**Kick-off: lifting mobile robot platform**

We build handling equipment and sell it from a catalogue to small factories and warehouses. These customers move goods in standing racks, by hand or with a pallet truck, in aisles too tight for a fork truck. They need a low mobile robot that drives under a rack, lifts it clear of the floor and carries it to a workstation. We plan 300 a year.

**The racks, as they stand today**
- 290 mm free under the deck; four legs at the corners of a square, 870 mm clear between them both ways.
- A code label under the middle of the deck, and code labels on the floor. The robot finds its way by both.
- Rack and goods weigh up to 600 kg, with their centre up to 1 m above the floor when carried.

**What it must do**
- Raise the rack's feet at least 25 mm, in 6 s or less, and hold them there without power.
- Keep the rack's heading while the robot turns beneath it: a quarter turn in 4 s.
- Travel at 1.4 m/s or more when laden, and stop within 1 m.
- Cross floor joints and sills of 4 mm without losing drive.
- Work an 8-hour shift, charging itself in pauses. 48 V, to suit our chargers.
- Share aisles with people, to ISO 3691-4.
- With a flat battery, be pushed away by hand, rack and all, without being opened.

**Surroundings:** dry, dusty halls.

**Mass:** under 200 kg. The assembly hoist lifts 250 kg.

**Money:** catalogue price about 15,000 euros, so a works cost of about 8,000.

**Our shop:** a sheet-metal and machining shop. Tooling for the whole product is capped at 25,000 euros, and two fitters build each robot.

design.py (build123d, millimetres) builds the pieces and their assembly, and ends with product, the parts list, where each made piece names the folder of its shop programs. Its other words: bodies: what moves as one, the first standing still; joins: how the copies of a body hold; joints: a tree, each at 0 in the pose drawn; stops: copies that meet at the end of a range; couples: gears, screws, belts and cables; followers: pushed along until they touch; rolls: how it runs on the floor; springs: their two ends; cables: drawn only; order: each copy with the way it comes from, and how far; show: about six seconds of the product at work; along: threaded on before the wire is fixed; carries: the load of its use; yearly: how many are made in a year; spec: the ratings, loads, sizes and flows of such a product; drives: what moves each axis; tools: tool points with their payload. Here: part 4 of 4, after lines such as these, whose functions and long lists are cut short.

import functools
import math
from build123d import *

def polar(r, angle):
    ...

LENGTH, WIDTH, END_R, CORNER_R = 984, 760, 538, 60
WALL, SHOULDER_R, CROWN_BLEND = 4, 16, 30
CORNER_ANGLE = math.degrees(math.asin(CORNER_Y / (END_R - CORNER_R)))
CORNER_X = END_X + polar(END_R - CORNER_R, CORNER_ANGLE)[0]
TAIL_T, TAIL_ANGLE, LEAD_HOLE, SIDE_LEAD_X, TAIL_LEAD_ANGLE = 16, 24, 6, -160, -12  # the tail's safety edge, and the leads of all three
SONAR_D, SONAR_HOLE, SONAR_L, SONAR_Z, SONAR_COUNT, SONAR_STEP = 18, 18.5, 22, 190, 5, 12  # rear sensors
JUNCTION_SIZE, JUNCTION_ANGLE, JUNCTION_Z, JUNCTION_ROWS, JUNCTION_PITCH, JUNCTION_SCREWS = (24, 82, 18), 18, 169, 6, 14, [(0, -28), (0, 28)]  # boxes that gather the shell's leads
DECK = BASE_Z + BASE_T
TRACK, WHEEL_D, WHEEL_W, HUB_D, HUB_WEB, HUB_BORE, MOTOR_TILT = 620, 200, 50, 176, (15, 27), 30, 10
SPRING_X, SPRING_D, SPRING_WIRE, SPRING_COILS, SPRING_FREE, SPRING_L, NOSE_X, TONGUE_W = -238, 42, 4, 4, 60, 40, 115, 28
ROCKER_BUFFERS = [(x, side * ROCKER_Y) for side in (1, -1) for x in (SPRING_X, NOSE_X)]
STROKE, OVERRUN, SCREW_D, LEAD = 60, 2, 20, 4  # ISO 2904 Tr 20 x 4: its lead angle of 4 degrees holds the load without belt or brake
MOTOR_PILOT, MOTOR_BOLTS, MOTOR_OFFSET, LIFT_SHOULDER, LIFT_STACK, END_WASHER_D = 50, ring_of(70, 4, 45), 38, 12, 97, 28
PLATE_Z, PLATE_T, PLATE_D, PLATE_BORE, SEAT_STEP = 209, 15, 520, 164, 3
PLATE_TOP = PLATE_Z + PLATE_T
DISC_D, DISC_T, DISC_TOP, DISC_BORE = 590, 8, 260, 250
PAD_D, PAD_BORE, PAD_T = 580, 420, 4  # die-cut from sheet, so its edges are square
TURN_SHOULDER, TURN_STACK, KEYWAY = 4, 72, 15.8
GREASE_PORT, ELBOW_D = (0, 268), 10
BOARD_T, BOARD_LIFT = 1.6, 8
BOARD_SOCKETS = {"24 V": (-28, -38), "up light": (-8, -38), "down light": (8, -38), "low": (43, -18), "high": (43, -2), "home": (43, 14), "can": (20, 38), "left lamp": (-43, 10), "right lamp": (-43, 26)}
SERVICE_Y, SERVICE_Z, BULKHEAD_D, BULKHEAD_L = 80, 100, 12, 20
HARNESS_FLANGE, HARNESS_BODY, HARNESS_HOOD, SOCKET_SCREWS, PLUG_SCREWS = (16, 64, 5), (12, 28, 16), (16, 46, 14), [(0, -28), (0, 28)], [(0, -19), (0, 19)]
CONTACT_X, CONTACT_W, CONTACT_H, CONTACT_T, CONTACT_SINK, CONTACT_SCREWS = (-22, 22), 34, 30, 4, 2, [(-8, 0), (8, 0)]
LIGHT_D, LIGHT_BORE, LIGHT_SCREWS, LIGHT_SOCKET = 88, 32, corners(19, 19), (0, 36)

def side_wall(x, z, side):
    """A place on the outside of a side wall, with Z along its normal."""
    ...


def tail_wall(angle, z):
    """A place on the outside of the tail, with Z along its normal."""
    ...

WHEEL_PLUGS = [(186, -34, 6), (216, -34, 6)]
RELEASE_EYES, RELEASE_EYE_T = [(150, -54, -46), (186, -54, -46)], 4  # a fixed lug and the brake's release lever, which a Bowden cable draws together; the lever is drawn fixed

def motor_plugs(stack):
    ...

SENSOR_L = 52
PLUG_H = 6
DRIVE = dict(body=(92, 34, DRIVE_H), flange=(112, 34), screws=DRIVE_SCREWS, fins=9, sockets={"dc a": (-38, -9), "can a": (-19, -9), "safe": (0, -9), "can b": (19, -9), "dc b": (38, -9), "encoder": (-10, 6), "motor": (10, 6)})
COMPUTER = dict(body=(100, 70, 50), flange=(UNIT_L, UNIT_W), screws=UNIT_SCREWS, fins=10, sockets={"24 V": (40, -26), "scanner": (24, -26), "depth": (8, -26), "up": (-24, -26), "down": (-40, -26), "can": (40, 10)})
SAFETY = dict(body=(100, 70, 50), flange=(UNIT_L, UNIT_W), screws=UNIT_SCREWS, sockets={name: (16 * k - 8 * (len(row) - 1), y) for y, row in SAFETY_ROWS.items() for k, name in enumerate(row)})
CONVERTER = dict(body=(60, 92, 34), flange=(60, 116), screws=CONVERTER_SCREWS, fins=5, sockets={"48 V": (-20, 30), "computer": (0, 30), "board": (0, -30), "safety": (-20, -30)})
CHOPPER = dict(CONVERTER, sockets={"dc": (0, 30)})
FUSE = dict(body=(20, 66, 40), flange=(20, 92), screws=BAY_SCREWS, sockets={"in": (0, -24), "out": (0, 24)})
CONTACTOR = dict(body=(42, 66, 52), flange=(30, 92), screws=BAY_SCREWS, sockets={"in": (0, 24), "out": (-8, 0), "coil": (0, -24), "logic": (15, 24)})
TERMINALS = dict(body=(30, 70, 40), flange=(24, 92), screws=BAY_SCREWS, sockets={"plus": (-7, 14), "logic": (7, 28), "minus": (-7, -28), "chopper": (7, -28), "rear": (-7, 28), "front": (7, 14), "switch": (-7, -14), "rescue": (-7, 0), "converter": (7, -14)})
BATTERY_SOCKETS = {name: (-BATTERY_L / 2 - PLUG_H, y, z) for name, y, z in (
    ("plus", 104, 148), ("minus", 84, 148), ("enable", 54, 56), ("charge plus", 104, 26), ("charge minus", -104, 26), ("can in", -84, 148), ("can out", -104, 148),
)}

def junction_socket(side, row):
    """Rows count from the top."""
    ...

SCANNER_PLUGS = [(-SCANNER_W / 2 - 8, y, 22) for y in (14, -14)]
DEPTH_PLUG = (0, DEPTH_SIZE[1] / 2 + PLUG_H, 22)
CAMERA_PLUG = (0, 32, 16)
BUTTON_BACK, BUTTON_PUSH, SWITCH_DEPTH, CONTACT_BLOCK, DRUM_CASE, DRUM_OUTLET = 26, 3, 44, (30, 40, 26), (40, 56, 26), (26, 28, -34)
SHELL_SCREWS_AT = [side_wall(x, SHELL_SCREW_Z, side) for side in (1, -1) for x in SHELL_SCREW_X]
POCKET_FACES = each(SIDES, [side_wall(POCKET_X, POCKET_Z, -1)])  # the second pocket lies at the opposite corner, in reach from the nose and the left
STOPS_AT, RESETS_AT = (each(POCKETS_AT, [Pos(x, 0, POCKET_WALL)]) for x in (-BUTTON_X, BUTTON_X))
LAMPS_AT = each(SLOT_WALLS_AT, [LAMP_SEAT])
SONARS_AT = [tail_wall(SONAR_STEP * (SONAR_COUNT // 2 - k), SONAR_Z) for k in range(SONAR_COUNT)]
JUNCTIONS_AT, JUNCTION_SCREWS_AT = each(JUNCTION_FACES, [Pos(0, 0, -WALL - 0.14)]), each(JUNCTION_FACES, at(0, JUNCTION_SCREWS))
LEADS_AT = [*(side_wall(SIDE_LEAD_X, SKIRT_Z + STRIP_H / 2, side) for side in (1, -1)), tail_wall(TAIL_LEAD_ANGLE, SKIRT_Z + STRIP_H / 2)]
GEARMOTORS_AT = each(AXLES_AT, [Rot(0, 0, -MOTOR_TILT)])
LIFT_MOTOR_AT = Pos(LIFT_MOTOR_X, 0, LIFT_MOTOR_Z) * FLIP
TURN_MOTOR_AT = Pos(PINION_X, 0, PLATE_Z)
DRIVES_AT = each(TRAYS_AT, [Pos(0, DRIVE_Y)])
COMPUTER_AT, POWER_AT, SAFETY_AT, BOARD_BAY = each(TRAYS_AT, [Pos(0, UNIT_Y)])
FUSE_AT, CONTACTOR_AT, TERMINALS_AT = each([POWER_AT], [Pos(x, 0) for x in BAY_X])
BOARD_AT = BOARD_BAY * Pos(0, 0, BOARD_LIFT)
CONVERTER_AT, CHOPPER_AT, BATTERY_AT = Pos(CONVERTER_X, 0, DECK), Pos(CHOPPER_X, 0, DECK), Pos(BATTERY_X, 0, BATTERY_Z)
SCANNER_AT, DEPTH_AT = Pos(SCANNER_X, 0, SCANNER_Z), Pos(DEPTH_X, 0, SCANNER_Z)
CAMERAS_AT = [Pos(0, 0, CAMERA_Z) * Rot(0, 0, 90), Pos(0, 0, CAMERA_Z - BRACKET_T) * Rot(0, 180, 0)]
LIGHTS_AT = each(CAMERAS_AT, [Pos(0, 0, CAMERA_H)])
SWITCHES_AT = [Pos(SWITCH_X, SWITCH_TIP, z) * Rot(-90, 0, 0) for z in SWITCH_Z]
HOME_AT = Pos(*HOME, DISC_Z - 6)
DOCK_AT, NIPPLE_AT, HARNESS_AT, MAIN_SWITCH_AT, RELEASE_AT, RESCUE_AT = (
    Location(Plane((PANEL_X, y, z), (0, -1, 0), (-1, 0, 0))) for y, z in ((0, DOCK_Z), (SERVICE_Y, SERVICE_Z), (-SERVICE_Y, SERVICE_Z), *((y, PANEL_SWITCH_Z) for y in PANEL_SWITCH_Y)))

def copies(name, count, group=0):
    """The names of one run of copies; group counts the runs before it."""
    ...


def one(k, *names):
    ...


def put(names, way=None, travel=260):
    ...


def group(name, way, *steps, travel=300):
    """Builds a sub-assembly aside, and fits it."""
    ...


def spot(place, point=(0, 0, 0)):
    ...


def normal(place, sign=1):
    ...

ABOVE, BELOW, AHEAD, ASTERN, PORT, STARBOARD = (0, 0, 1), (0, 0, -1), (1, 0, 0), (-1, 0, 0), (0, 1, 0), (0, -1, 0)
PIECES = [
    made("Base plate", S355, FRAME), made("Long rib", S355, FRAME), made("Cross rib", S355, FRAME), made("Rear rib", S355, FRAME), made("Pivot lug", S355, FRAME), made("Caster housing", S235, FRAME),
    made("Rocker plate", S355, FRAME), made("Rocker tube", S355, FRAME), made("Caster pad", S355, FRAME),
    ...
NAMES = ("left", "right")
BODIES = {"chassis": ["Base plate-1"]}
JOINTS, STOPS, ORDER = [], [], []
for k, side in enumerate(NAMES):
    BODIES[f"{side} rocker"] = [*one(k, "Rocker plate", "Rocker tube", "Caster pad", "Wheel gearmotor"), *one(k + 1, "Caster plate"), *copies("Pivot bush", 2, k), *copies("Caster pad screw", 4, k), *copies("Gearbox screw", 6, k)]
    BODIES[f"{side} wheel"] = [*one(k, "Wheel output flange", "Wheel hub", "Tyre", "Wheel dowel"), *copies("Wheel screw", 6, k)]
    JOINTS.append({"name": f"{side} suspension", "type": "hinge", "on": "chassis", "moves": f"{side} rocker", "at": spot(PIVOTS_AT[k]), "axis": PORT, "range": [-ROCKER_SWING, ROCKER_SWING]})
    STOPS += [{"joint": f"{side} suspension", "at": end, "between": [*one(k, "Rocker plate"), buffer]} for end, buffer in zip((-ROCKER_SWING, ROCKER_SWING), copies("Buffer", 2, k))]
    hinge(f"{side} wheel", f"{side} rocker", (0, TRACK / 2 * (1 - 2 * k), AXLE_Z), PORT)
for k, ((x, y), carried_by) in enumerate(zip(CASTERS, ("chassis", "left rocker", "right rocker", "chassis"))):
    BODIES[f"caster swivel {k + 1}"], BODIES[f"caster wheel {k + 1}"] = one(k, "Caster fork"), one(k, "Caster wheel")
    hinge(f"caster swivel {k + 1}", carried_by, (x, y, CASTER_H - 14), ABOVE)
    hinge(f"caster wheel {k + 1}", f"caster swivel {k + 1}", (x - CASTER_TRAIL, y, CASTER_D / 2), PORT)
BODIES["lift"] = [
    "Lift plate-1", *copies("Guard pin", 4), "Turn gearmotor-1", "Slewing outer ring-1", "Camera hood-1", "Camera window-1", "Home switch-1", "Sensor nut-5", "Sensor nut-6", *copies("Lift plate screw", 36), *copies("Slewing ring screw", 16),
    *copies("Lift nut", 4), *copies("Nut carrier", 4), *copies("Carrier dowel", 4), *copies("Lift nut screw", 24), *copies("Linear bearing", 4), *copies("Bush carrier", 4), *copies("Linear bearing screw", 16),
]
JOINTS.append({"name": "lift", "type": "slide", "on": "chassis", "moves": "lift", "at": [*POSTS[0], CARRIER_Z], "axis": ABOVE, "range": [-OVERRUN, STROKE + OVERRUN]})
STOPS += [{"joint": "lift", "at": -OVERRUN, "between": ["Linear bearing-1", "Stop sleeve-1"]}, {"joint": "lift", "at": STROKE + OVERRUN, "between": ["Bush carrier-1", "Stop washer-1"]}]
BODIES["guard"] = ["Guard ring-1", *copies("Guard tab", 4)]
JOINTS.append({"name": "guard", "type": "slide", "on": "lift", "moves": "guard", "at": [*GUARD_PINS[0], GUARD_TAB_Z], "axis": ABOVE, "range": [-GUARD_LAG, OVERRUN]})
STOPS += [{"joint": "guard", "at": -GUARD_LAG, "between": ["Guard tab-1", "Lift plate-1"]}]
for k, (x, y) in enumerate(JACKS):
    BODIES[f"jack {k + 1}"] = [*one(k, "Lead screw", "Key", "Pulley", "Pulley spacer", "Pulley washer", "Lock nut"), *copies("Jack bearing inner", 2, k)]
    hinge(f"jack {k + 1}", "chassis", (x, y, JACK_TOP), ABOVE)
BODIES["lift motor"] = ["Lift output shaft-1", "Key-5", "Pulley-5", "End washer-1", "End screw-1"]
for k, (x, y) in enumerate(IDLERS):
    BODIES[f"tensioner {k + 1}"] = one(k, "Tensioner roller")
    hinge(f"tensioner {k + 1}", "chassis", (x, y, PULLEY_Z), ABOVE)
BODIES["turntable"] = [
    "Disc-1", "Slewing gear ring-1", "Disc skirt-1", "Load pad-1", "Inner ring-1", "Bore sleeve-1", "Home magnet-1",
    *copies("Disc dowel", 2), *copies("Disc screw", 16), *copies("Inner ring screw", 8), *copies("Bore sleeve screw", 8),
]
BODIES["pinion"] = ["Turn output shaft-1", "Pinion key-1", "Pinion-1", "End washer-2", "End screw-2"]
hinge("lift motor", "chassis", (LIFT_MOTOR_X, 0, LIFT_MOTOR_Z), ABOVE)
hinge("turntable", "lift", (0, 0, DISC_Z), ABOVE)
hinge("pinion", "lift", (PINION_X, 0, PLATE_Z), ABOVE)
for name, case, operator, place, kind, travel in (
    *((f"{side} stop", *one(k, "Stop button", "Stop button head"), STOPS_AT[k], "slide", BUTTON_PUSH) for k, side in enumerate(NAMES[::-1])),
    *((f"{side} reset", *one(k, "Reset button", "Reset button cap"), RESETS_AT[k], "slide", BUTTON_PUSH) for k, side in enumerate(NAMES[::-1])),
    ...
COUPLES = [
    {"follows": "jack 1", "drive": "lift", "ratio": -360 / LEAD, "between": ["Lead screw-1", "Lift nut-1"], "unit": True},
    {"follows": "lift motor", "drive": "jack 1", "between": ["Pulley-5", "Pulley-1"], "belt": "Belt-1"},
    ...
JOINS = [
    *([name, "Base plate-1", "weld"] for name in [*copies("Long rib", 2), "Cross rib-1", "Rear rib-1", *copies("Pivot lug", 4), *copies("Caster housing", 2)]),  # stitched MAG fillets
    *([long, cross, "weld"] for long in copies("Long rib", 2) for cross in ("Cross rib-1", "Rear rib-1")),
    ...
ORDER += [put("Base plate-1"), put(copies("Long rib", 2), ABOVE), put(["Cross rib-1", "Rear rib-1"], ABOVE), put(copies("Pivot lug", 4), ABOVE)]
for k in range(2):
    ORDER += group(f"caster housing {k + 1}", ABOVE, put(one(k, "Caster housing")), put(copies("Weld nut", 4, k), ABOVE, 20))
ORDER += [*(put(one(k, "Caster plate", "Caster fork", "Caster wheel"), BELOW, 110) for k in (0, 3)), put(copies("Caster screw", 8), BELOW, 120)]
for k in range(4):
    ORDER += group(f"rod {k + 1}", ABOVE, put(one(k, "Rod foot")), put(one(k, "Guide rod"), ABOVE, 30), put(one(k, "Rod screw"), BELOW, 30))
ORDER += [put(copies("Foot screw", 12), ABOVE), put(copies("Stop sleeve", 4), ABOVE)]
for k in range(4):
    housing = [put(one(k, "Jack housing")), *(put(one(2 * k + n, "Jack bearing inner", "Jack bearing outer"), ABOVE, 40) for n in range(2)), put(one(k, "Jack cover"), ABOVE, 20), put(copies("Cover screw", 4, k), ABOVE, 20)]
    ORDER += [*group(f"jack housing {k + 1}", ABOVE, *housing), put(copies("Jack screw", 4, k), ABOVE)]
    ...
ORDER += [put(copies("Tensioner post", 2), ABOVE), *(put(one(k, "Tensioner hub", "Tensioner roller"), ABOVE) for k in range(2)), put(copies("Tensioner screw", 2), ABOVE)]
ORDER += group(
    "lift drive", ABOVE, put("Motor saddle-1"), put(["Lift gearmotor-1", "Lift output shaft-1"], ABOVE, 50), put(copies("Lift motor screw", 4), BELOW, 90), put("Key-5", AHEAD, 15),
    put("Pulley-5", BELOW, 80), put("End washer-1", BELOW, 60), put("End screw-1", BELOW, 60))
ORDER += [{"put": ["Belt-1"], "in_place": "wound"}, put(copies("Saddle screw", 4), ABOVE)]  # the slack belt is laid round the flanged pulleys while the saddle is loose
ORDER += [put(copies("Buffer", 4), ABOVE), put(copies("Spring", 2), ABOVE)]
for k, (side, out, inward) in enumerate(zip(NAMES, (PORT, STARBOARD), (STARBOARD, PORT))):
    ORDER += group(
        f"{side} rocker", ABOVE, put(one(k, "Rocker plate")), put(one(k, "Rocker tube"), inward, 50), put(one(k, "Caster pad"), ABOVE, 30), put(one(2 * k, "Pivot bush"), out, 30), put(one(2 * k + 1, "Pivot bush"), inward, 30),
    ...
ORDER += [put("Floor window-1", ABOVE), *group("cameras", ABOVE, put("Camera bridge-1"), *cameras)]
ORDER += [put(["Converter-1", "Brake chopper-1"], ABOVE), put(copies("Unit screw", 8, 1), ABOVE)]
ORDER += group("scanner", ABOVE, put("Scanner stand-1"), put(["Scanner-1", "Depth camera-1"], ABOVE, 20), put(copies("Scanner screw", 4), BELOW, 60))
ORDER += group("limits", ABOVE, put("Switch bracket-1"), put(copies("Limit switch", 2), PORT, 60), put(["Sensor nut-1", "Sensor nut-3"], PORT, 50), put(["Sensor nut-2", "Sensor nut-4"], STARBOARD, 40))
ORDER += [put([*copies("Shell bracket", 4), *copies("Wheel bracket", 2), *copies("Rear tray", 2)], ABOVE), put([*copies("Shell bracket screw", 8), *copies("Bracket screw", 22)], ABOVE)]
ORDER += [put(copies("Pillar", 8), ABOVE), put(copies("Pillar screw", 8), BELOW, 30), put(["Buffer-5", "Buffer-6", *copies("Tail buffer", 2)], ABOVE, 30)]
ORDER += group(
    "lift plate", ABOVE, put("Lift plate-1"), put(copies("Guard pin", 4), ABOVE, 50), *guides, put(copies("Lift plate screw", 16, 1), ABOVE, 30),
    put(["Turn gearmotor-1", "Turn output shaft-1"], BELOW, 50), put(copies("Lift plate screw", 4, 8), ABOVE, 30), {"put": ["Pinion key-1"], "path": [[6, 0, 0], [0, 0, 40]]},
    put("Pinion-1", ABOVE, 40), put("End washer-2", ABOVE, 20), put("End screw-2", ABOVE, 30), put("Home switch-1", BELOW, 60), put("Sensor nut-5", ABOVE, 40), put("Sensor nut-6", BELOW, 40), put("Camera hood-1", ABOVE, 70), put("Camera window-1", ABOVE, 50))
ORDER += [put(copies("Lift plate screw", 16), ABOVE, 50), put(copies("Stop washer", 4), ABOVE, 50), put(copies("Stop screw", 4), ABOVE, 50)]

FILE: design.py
# The disc's dowels are pressed in on the bench, with the anvil under the gear ring.
ORDER += group("slewing ring", ABOVE, put(["Slewing gear ring-1", "Slewing outer ring-1"]), put(copies("Disc dowel", 2), ABOVE, 30), travel=50)
ORDER += [put(copies("Slewing ring screw", 16), ABOVE, 50)]
# Electrics
ORDER += [put(copies("Tray spacer", 8), ABOVE), put(copies("Tray", 2), ABOVE), put(copies("Tray screw", 8), ABOVE)]
ORDER += [put([*copies("Servo drive", 4), "Computer-1", "Safety controller-1", "Fuse-1", "Contactor-1", "Terminal block-1"], ABOVE), put(copies("Unit screw", 8) + copies("Rear unit screw", 14), ABOVE)]
ORDER += [put(copies("Board spacer", 4), ABOVE), put("Interface board-1", ABOVE), put(copies("Board screw", 4), ABOVE)]
ORDER += [put("Battery-1", ASTERN), *group("strap", ABOVE, put("Battery strap-1"), put("Strap pad-1", BELOW, 100)), put(copies("Strap screw", 4), ABOVE)]
contacts = [step for k in range(2) for step in group(f"contact {k + 1}", ASTERN, put(one(k, "Charging contact")), put(copies("Contact screw", 2, k), ASTERN, 30), travel=30)]
ORDER += group(
    "rear panel", ASTERN, put("Rear panel-1"),
    *group("charging block", ASTERN, put("Charging block-1"), *contacts, put(copies("Contact nut", 4), AHEAD, 15), put(copies("Contact nut", 4, 1), AHEAD, 15), travel=20), put(copies("Charging block screw", 2), ASTERN, 30),
    put(["Main switch-1", "Main switch knob-1"], ASTERN, 50), put(["Brake release-1", "Brake release handle-1"], ASTERN, 50), put(["Rescue socket-1", "Grease nipple-1"], ASTERN, 50),
    put(["Panel nut-5", "Panel nut-6", "Panel nut-7", "Bulkhead nut-1"], AHEAD, 60), put(["Main switch block-1", "Brake release drum-1"], AHEAD, 60), put("Harness socket-1", AHEAD, 60), put(copies("Harness screw", 2), ASTERN, 30))
ORDER += [put(copies("Panel screw", 2), ABOVE)]
# Guard, shell and disc
ORDER += group("guard", ABOVE, put("Guard ring-1"), put(copies("Guard tab", 4), ABOVE, 20), travel=60)
lamps = [step for k, lamp in enumerate(LAMPS_AT) for step in (put(one(k, "Lamp"), normal(lamp), 40), put(copies("Lamp screw", 2, k), normal(lamp), 40), put(copies("Lamp nut", 2, k), normal(lamp, -1), 20))]
pockets = []
for k, face in enumerate(POCKET_FACES):
    outward, inward = normal(face), normal(face, -1)
    pockets += group(
        f"buttons {k + 1}", inward, put(one(k, "Button pocket")), put(copies("Pocket insert", 4, k), outward, 15), put(one(k, "Stop button", "Stop button head"), outward, 70), put(one(k, "Reset button", "Reset button cap"), outward, 70),
        put(one(k, "Panel nut") + one(k + 2, "Panel nut"), inward, 30), put(one(k, "Stop button block", "Reset button block"), inward, 30), travel=60)
    pockets += [put(copies("Pocket screw", 4, k), outward, 20)]
ORDER += group(
    "shell", ABOVE, put("Shell-1"), put("Window-1", ASTERN, 30),
    *group("liner", ASTERN, put("Slot floor-1"), put(copies("Slot wall", 2), ABOVE, 30), put("Slot roof-1", ABOVE, 30), *lamps, travel=150),
    *pockets, *(put(copies("Shell boss", 3, k), normal(SHELL_SCREWS_AT[3 * k], -1), 30) for k in range(2)),
    put("Side safety edge-1", STARBOARD, 170), put("Side safety edge-2", PORT, 170), put("Tail safety edge-1", ASTERN, 60),
    *(step for k, box in enumerate(JUNCTIONS_AT) for step in (put(one(k, "Junction box"), normal(box, -1), 30), put(copies("Junction box screw", 2, k), normal(box), 20))),
    *(step for k, sonar in enumerate(SONARS_AT) for step in (put(one(k, "Rear sensor"), normal(sonar), 40), put(one(k, "Rear sensor nut"), normal(sonar, -1), 30))))
ORDER += [put(copies("Shell screw", 3, k), normal(SHELL_SCREWS_AT[3 * k]), 50) for k in range(2)]
ORDER += [put("Harness plug-1", ASTERN, 40), put(copies("Harness screw", 2, 1), ASTERN, 40)]
ORDER += group("disc", ABOVE, put("Disc-1"), put("Disc skirt-1", BELOW, 50), put("Inner ring-1", BELOW, 50), put(copies("Inner ring screw", 8), ABOVE, 20), put("Home magnet-1", BELOW, 40), travel=50)
ORDER += [put(copies("Disc screw", 16), ABOVE, 30), put("Load pad-1", ABOVE, 20), put("Bore sleeve-1", ABOVE, 50), put(copies("Bore sleeve screw", 8), ABOVE, 30)]

BEND, BOWDEN_BEND, LOOP_ANGLE = 3.5, 8, 55  # cables are bent to this many diameters, and arch up at this angle where a rocker moves them
LEAD_GAP, LEAD_Z = 3, 124  # the shell's leads lie this far off its wall, and the top one passes under the pockets at this height
BLOCK_FOOT = (0, -CONTACT_BLOCK[1] / 2, 20 - SWITCH_DEPTH)
RED, DARK, ORANGE, GREEN, VIOLET, AMBER, PALE = (f"{colour} rubber" for colour in ("red", "black", "orange", "green", "#6a3d9a", "#e0b000", "grey"))


def run(body, d, *points, bend=BEND):
    """Places and directions along a line with bent corners."""
    points = [Vector(p) for p in points]
    ways = [(b - a).normalized() for a, b in zip(points, points[1:])]
    places = [(points[0], ways[0])]
    for corner, before, after in zip(points[1:], ways, ways[1:]):
        half = math.radians(before.get_angle(after)) / 2
        reach, rise = bend * d * math.tan(half), bend * d * (1 / math.cos(half) - 1)
        places += [(corner - before * reach, before), (corner + (after - before).normalized() * rise, (before + after).normalized()), (corner + after * reach, after)]
    places.append((points[-1], ways[-1]))
    apart = [b for a, b in zip(places, places[1:]) if (a[0] - b[0]).length > 0.5]
    return [[body, [round(v, 2) for v in place], [round(v, 3) for v in way]] for place, way in [places[0], *apart]]


def route(start, moves, end=None):
    """Each move goes to the coordinates that it names; one without a number is the end's."""
    points = [start]
    for move in moves.split():
        point = list(points[-1])
        for word in move.split(","):
            axis = "xyz".index(word[0])
            point[axis] = float(word[1:]) if word[1:] else end[axis]
        points.append(point)
    return points + [end] * bool(end)


def cable(d, finish, start, moves, end=None, onward=(), bend=BEND):
    """A cable on the chassis; onward names the moving body and the points that it reaches over a free loop."""
    return {"d": d, "finish": finish, "through": run("chassis", d, *route(start, moves, end), bend=bend) + (run(onward[0], d, *onward[1:], bend=bend) if onward else [])}


def plugs(place, sockets, height):
    return {name: spot(place, (x, y, height)) for name, (x, y) in sockets.items()}


def unit_plugs(place, unit):
    return plugs(place, unit["sockets"], unit["body"][2] + PLUG_H)


def wheel_lead(k, plug, rise):
    """Rises from its plug and leans over into its arch."""
    along, up = polar(rise, LOOP_ANGLE - MOTOR_TILT)
    return f"{NAMES[k]} rocker", *(spot(GEARMOTORS_AT[k] * Pos(*step), WHEEL_PLUGS[plug]) for step in ((along, -rise - up), (0, -rise), (0, 0)))


def release_lead(k, *points):
    """The left Bowden cable comes over the reducer to the lug, and the right one over the encoder to the lever. Both flex in their bend at the tail."""
    return f"{NAMES[k]} rocker", *points, *(spot(GEARMOTORS_AT[k] * Pos((2 * k - 1) * (out + RELEASE_EYE_T / 2), 0), RELEASE_EYES[k]) for out in (30, 0))


def shell_lead(d, *points):
    return {"d": d, "finish": PALE, "through": run("chassis", d, *points)}


def inside(face, gap=LEAD_GAP):
    return spot(face, (0, 0, -WALL - gap))


def junction(side, outward, row, reach=12):
    """The way into a plug of the left or right box, on its outer or inner side."""
    x, y, z = junction_socket(-side * outward, row)
    return [spot(JUNCTIONS_AT[side < 0], (x + math.copysign(out, x), y, z)) for out in (reach, 0)]


def along_flank(side, row, x):
    """From a place on the flank, under the pocket and up round the rear corner to the box."""
    low, high = LEAD_Z - JUNCTION_PITCH * (row - 2), JUNCTION_Z + junction_socket(0, row)[1]
    corner = CORNER_X + CORNER_R / 2 * math.tan(math.radians(45 - CORNER_ANGLE / 2))
    return [*(inside(side_wall(x, low, side)) for x in (x, -corner)), *(inside(tail_wall(side * angle, high)) for angle in (35, 28)), *junction(side, 1, row, 55)]


def button_lead(place, side, row):
    x, y, z = spot(place, BLOCK_FOOT)
    wall = along_flank(side, row, x)
    return shell_lead(4, (x, y, z), (x, y, wall[0][2]), *wall)


def edge_lead(place, side):
    return shell_lead(3, spot(place), inside(place, 18), *along_flank(side, 5, SIDE_LEAD_X - 50))


def lamp_lead(place, side):
    return shell_lead(3, *(spot(place, step) for step in ((0, 0, 0), (0, 0, -15), (30, 0, -15))), *along_flank(side, 4, CORNER_X))


def sonar_side(k, x, y):
    """The lead leaves the barrel's side, near its back."""
    return spot(SONARS_AT[k], (x, y, 4 - SONAR_L))


def turn_lead(plug):
    return "lift", *(spot(TURN_MOTOR_AT * Pos(0, out), motor_plugs(TURN_STACK)[plug]) for out in (10, 0))


left, turn, right, lift = (unit_plugs(place, DRIVE) for place in DRIVES_AT)
computer, safety, converter, chopper = unit_plugs(COMPUTER_AT, COMPUTER), unit_plugs(SAFETY_AT, SAFETY), unit_plugs(CONVERTER_AT, CONVERTER), unit_plugs(CHOPPER_AT, CHOPPER)
fuse, contactor, terminals = unit_plugs(FUSE_AT, FUSE), unit_plugs(CONTACTOR_AT, CONTACTOR), unit_plugs(TERMINALS_AT, TERMINALS)
battery, board = {name: spot(BATTERY_AT, socket) for name, socket in BATTERY_SOCKETS.items()}, plugs(BOARD_AT, BOARD_SOCKETS, BOARD_T + 6)
studs, lift_plugs = [spot(DOCK_AT, (x + math.copysign(10, x), 0, -8.5)) for x in CONTACT_X], [spot(LIFT_MOTOR_AT, plug) for plug in motor_plugs(LIFT_STACK)]
main_side, main_foot, rescue_foot = spot(MAIN_SWITCH_AT, (-CONTACT_BLOCK[0] / 2, 0, BLOCK_FOOT[2])), spot(MAIN_SWITCH_AT, BLOCK_FOOT), spot(RESCUE_AT, (0, -10, 6 - BUTTON_BACK))
harness = {name: spot(HARNESS_AT, (0, y, -HARNESS_BODY[2])) for name, y in (("safety", 7), ("left lamp", -3), ("right lamp", -9))}
drum = [spot(RELEASE_AT, (side * DRUM_OUTLET[0], *DRUM_OUTLET[1:])) for side in (-1, 1)]
light_plugs = [spot(place, (0, LIGHT_SOCKET[1] + 6, BOARD_T + 3)) for place in LIGHTS_AT]
grease_port, hood_top = (*GREASE_PORT, PLATE_TOP - SEAT_STEP), spot(HARNESS_AT, (0, HARNESS_BODY[1] / 2 + 1, 9))
home_lead = route(spot(HOME_AT, (0, 0, -SENSOR_L)), "z180 x92.5 y-180")[::-1]

# Supply rails
#   48 V, 36 A rated and 75 A peak: battery, 50 A fuse, contactor and terminal block in 10 mm2. Two pairs of 4 mm2, each with its 32 A fuse, feed turntable and right wheel, and left wheel and lift.
#     The brake chopper on the terminal block takes the 950 J of a laden stop when the battery is full or cut off.
#   48 V logic, 4 A: from ahead of the contactor through a 10 A fuse and the main switch to the converter, and to the drives by a third core of their supply cables.
#     The main switch's second pole turns the battery's output off, so that nothing outside the pack stays live.
#   Rescue, 48 V and 16 A: a service pack at the rear panel's socket feeds, through a fuse and diodes of its own in the terminal block, both rails behind the battery's fuses.
#     With a flat or tripped battery or a blown fuse, the lift is so lowered under the safety controller's eye, and the robot leaves its rack.
#   24 V, 6 A: converter to computer (24 W with its cameras), safety controller (65 W with brakes, coil and sensors) and interface board (4 W). 3.3 V, 0.1 A: made on that board.
#   Charging, 54.6 V and 20 A: ring lugs on the two contacts to the battery's switched inlets, which a hand reaches beside the rear panel.
# Drivers and inputs
#   Left wheel, turntable, right wheel, lift: servo drives 1 to 4. Each orange cable has three phases and the brake's pair, each green one the encoder.
#   CAN (violet): computer, drives 1 and 2, battery, safety controller, drives 3 and 4, interface board, which ends the bus.
#   Computer: scanner data, and the depth camera and both code cameras with their supply. Interface board: two lamps, two camera lights, both lift limits and the home switch.
#     On that board each kind of lead has a plug of its own: JST VH for the supply, and JST XH with two poles for the lights, three for the switches and four for CAN.
# Safety circuit, in two channels (ISO 3691-4): PL d for the stops, the edges and the watch on speed, PL b for the scanner and the rear sensors
#   Inputs of the safety controller: a stop and a reset at each of two opposite corners, the brake release's contact, the scanner, five rear sensors and three safety edges.
#   The yellow cable to each drive carries both channels of safe torque off and the only supply of that motor's brake, and brings its encoder's signals back.
#   The yellow cable to the contactor feeds the coil and brings the mirror contact back: a welded contactor blocks the reset.
#   A stop is of category 1: the drives brake at 1.5 m/s2, and after 1.2 s at most the controller takes their torque off, drops the brakes and opens the contactor.
#   By the wheels' encoders it switches the scanner's fields and limits the speeds; starts keep to the same 1.5 m/s2. Full speed, and turns on the spot at 0.3 m/s, are for zones that are closed to people.
#     Elsewhere the corners turn at 0.06 m/s, and stop in 4 mm of the side edges' 5.
#     Backing at 0.3 m/s stops in 45 mm; the rear sensors' cones close on a leg 170 mm behind the tail.
#     Docking, and the first 200 mm of backing, are at 0.1 m/s, which stops in 8 mm of the tail edge's 16.
#   A quarter turn of the handle on the rear panel pulls both wheel brakes open, with no power, and the robot can be pushed. Its contact keeps the torque off meanwhile.
# The shell's leads are clipped along its wall to two junction boxes, and leave it by one plug on the outside of the rear panel, which is pulled before the shell is lifted.
# The other cables are tied to the ribs, trays and pillars; the clips and ties, and the edge strip in the rear rib's arches, are left off
CABLES = [
    cable(6, RED, battery["plus"], "x-456 x-435,y137,z209 x-376,y179,z207 x,y,z190", fuse["in"]),
    cable(6, RED, fuse["out"], "z214 x", contactor["in"]),
    cable(6, RED, contactor["out"], "z214 x,y", terminals["plus"]),
    cable(6, DARK, battery["minus"], "x-444 x-454,y125,z217 x-337,y155,z224 x,y,z205", terminals["minus"]),
    cable(4, RED, contactor["logic"], "z212 x,y", terminals["logic"]),
    cable(6, DARK, terminals["switch"], "z203 x-335,y188,z201 x-346,y143,z185 x,y142,z", main_side),
    cable(6, DARK, terminals["rescue"], "z206 x-337,y185,z213 x-382,y139,z153 x-433,y143,z114 x-420,y2,z101 x,y,z106", rescue_foot),
    cable(3, PALE, main_foot, "z", battery["enable"]),
    cable(5, DARK, terminals["converter"], "z202 x-280,y140,z202 x-240,y140,z149 x-228,y136,z44 y94,z46 x181 x193,y101,z67 x216,y87 x y,z107", converter["48 V"]),
    cable(5, DARK, terminals["chopper"], "z199 x-260,y138 x-220,y136,z122 x-226,y51,z119 x,y,z112", chopper["dc"]),
    cable(9, DARK, terminals["rear"], "z219 x,y", turn["dc a"]),
    cable(9, DARK, turn["dc b"], "z226 x-300,y180,z228 x-337,y120,z222 y-150,z222 x-295,y-215,z228 x,y,z228", right["dc a"]),
    cable(9, DARK, terminals["front"], "z207 x-262,y150,z222 x-234,y153,z149 x-221,y173,z53 y100 x177 x200,y120,z89 x z214 y", left["dc a"]),
    cable(9, DARK, left["dc b"], "z210 x364,y200 y-200 x,y", lift["dc a"]),
    cable(5, RED, studs[0], "x-452,y70,z76 x-445,y,z", battery["charge plus"]),
    cable(5, DARK, studs[1], "x-444,y-62,z80 x-442,y,z", battery["charge minus"]),
    cable(9, ORANGE, left["motor"], "z196 x318,z206", onward=wheel_lead(0, 0, 16)),
    cable(5, GREEN, left["encoder"], "z186 x301,z192", onward=wheel_lead(0, 1, 10)),
    cable(9, ORANGE, right["motor"], "z201 x-318,z211", onward=wheel_lead(1, 0, 16)),
    cable(5, GREEN, right["encoder"], "z195 x-301,z201", onward=wheel_lead(1, 1, 10)),
    cable(8, ORANGE, turn["motor"], "z216 x-268", onward=turn_lead(0)),
    cable(5, GREEN, turn["encoder"], "z205 x-300,y305 x-265", onward=turn_lead(1)),
    cable(8, ORANGE, lift["motor"], "z206 x259,y-251 x,z", lift_plugs[0]),
    cable(5, GREEN, lift["encoder"], "z196 x299,y-259 z x", lift_plugs[1]),
    cable(4, VIOLET, computer["can"], "z196 x,y", left["can b"]),
    cable(4, VIOLET, turn["can a"], "z224 x-358,y150,z228 x-358,y0,z212 x-436,y-50,z216 x-436,y,z", battery["can in"]),
    cable(4, VIOLET, battery["can out"], "x-434 y-142,z200 x-390,y-148,z206 x,y,z206", safety["can in"]),
    cable(4, VIOLET, safety["can out"], "z205 x,y", right["can b"]),
    cable(4, VIOLET, lift["can a"], "z192 x,y", board["can"]),
    cable(4, VIOLET, left["can a"], "z192 y240 x251,z128 y144 z80 x196 z51 y90 x-221 x-229,y130,z50 x-262,y157,z158 x-288,y152,z165 x-289,y222,z175 x-290,y240,z204 x,y,z204", turn["can b"]),
    cable(4, VIOLET, right["can a"], "z201 y-242 x-261,z148 y-163 x-214,y-140,z99 z50 y-100 x178 z119 y-142 x247 y x252,z196 x", lift["can b"]),
    cable(4, PALE, converter["computer"], "z86 y117 z196 x,y", computer["24 V"]),
    cable(4, PALE, converter["safety"], "z97 y-87,z64 x183 x176,y-96,z47 x-218 x-222,y-142,z60 x-250,y-142,z150 x-285,y-145,z204 x,y,z206", safety["24 V"]),
    cable(4, PALE, converter["board"], "z86 y-106 y,z156 x", board["24 V"]),
    cable(5, AMBER, safety["left"], "z225 x-279,y-138,z210 x-248,y-140,z169 x-214,y-130,z110 x-220,y-82,z91 x-224,y89,z107 z57 x172 x268,z131 y136 x,z213 y", left["safe"]),
    cable(5, AMBER, safety["lift"], "z218 x-257,y-154,z194 x-228,y-152,z129 x-222,y-105,z94 z56 x187 y-231 x240,z123 x301,z198 x,y", lift["safe"]),
    cable(5, AMBER, safety["turn"], "z208 x-341,y-153,z215 y118 x-339,y218,z220 x,y,z242", turn["safe"]),
    cable(5, AMBER, safety["right"], "z209 x,y", right["safe"]),
    cable(4, AMBER, safety["coil"], "z208 x-352,y-125,z208 y130 x,y,z210", contactor["coil"]),
    cable(5, PALE, safety["scanner"], "z223 x-276,y-150,z197 x-226,y-143,z150 x-227,y-95,z109 z58 x128 x140,y-82,z66 x339 x380,y-50 y,z", spot(SCANNER_AT, SCANNER_PLUGS[1])),
    cable(3, PALE, spot(RELEASE_AT, BLOCK_FOOT), "z107 x-452,y-53,z112 x-425,y-141,z148 x-373,y-159,z201 x,y,z208", safety["release"]),
    cable(7, PALE, harness["safety"], "x-425 x-422,y-146,z109 x-387,y-153,z145 x-388,y-192,z218 x,y,z216", safety["shell"]),
    cable(3, PALE, harness["left lamp"], "x-432 x-425,y-119,z86 x-420,y-112,z40 x-229 x-188,y-89,z36 x189 x190,y-120,z70 x362,y-122,z93 x,y-136,z136 y,z163", board["left lamp"]),
    cable(3, PALE, harness["right lamp"], "x-436 x-430,y-122,z84 x-425,y-107,z36 x-230 x-190,y-88,z41 x177 x187,y-126,z80 x379,y-127,z74 x383,y-140,z139 y,z153 x", board["right lamp"]),
    cable(5, DARK, computer["scanner"], "z200 x376,y98 z y", spot(SCANNER_AT, SCANNER_PLUGS[0])),
    cable(4, DARK, computer["depth"], "z196 x372,y105 z x426,y48 x", spot(DEPTH_AT, DEPTH_PLUG)),
    cable(5, DARK, computer["up"], "z210 x262,y115,z178 y44,z123 x-50 y,z", spot(CAMERAS_AT[0], CAMERA_PLUG)),
    cable(5, DARK, computer["down"], "z200 x268,y120 y50,z119 x17 x,z", spot(CAMERAS_AT[1], CAMERA_PLUG)),
    cable(3, PALE, board["up light"], "z153 x237 y-47 z119 x-53 y,z", light_plugs[0]),
    cable(3, PALE, board["down light"], "z161 x295,y-122,z134 y-75,z63 y73 x y58,z", light_plugs[1]),
    cable(3, PALE, board["low"], "z153 x233 y-43 z x164 y44 x", spot(SWITCHES_AT[0], (0, 0, -SENSOR_L))),
    cable(3, PALE, board["high"], "z148 x208,z189 y42 x,z", spot(SWITCHES_AT[1], (0, 0, -SENSOR_L))),
    cable(3, PALE, board["home"], "z195 y-245 x240", onward=("lift", *home_lead)),
    # Bowden cables to the wheel brakes, and the slewing ring's grease hose
    cable(5, DARK, drum[0], "y170", onward=release_lead(0, (-355, 246, 168), (-250, 246, 168), (-40, 224, 165)), bend=BOWDEN_BEND),
    cable(5, DARK, drum[1], "y-170", onward=release_lead(1, (-355, -250, 175), (-262, -250, 180)), bend=BOWDEN_BEND),
    cable(6, "white plastic", spot(NIPPLE_AT, (0, 0, -BULKHEAD_L)), "x-422 x-432,y178,z112 x-398,y256,z150 x-258", onward=("lift", (*GREASE_PORT, PLATE_Z), grease_port)),
    # The shell's harness
    *(button_lead(place, side, row) for place, side, row in ((STOPS_AT[0], -1, 2), (RESETS_AT[0], -1, 3), (RESETS_AT[1], 1, 2), (STOPS_AT[1], 1, 3))),
    *(lead(place, side) for lead, places in ((lamp_lead, LAMPS_AT), (edge_lead, LEADS_AT)) for place, side in zip(places, (1, -1))),
    *(shell_lead(3, sonar_side(k, side * outward * SONAR_D / 2, 0), *junction(side, outward, 1)) for k, side, outward in ((0, 1, 1), (1, 1, -1), (3, -1, -1), (4, -1, 1))),
    shell_lead(3, sonar_side(2, -SONAR_D / 2, 0), sonar_side(2, -SONAR_D, 0), *junction(1, -1, 2, 70)),
    shell_lead(3, spot(LEADS_AT[2]), inside(LEADS_AT[2], 12), *junction(-1, -1, 5, 25)),
    shell_lead(5, *junction(1, -1, 0)[::-1], *(inside(tail_wall(angle, JUNCTION_Z + junction_socket(0, 0)[1]), 8) for angle in (SONAR_STEP / 2, -SONAR_STEP / 2)), *junction(-1, -1, 0)),
    shell_lead(7, *route(hood_top, "z148 x-470,y-108"), *junction(-1, -1, 4, 12)),
]

product = {
    "name": "Lifting mobile robot platform",
    "yearly": 300,
    "pieces": {name: piece for entry in PIECES for name, piece in entry.items()},
    "bodies": BODIES,
    "joins": JOINS,
    "joints": JOINTS,
    "stops": STOPS,
    "couples": COUPLES,
    "followers": [{"joint": "guard", "between": ["Guard ring-1", "Pillar-1"], "toward": -1}],
    "springs": [{"copy": f"Spring-{k + 1}", "from": ["chassis", [x, y, DECK]], "to": [f"{NAMES[k]} rocker", [x, y, DECK + SPRING_L]]} for k, (x, y) in enumerate(ROCKER_BUFFERS[::2])],
    "rolls": {"along": AHEAD, "wheels": [*([f"{side} wheel", f"Tyre-{k + 1}"] for k, side in enumerate(NAMES)), *([f"caster wheel {k}", f"Caster wheel-{k}"] for k in range(1, 5))]},
    # Wheels: 2.39 N m x 20 x 0.9. Lift: 1.91 N m x 12 x 0.9 through the belt to screws of 4 mm lead, 0.39 together. Turntable: 1.27 N m x 250 x 0.63.
    # The lift's peak pulls its belt with 660 N; the turntable's peak presses its pinion's key with 75 MPa.
    "drives": [
        *({"joint": f"{side} wheel", "by": one(k, "Wheel gearmotor", "Wheel output flange"), "rated": 43, "peak": 120, "speed": 900, "brake": True} for k, side in enumerate(NAMES)),
        {"joint": "lift", "by": ["Lift gearmotor-1", "Lift output shaft-1"], "rated": 12000, "peak": 16000, "speed": 16, "brake": True},
        {"joint": "turntable", "by": ["Turn gearmotor-1", "Turn output shaft-1"], "rated": 200, "peak": 280, "speed": 72, "brake": True},
    ],
    "tools": [{"on": "Disc-1", "at": [0, 0, DISC_TOP + PAD_T], "payload_kg": 600}],
    "carries": [{"on": ["Load pad-1"], "newtons": 5900}],
    "cables": CABLES,
    "order": ORDER,
    "show": [{"move": {"roll": 600}, "seconds": 1.5}, {"move": {"lift": STROKE}, "seconds": 3.8}, {"move": {"turntable": 90}, "seconds": 1.5}, {"move": {"roll": 0}, "seconds": 2}, {"move": {"lift": 0}, "seconds": 3.8}],
    "spec": {"grams": 150000, "size": [LENGTH + TAIL_T, None, DISC_TOP + PAD_T], "volts": 48, "run_hours": 8},
}
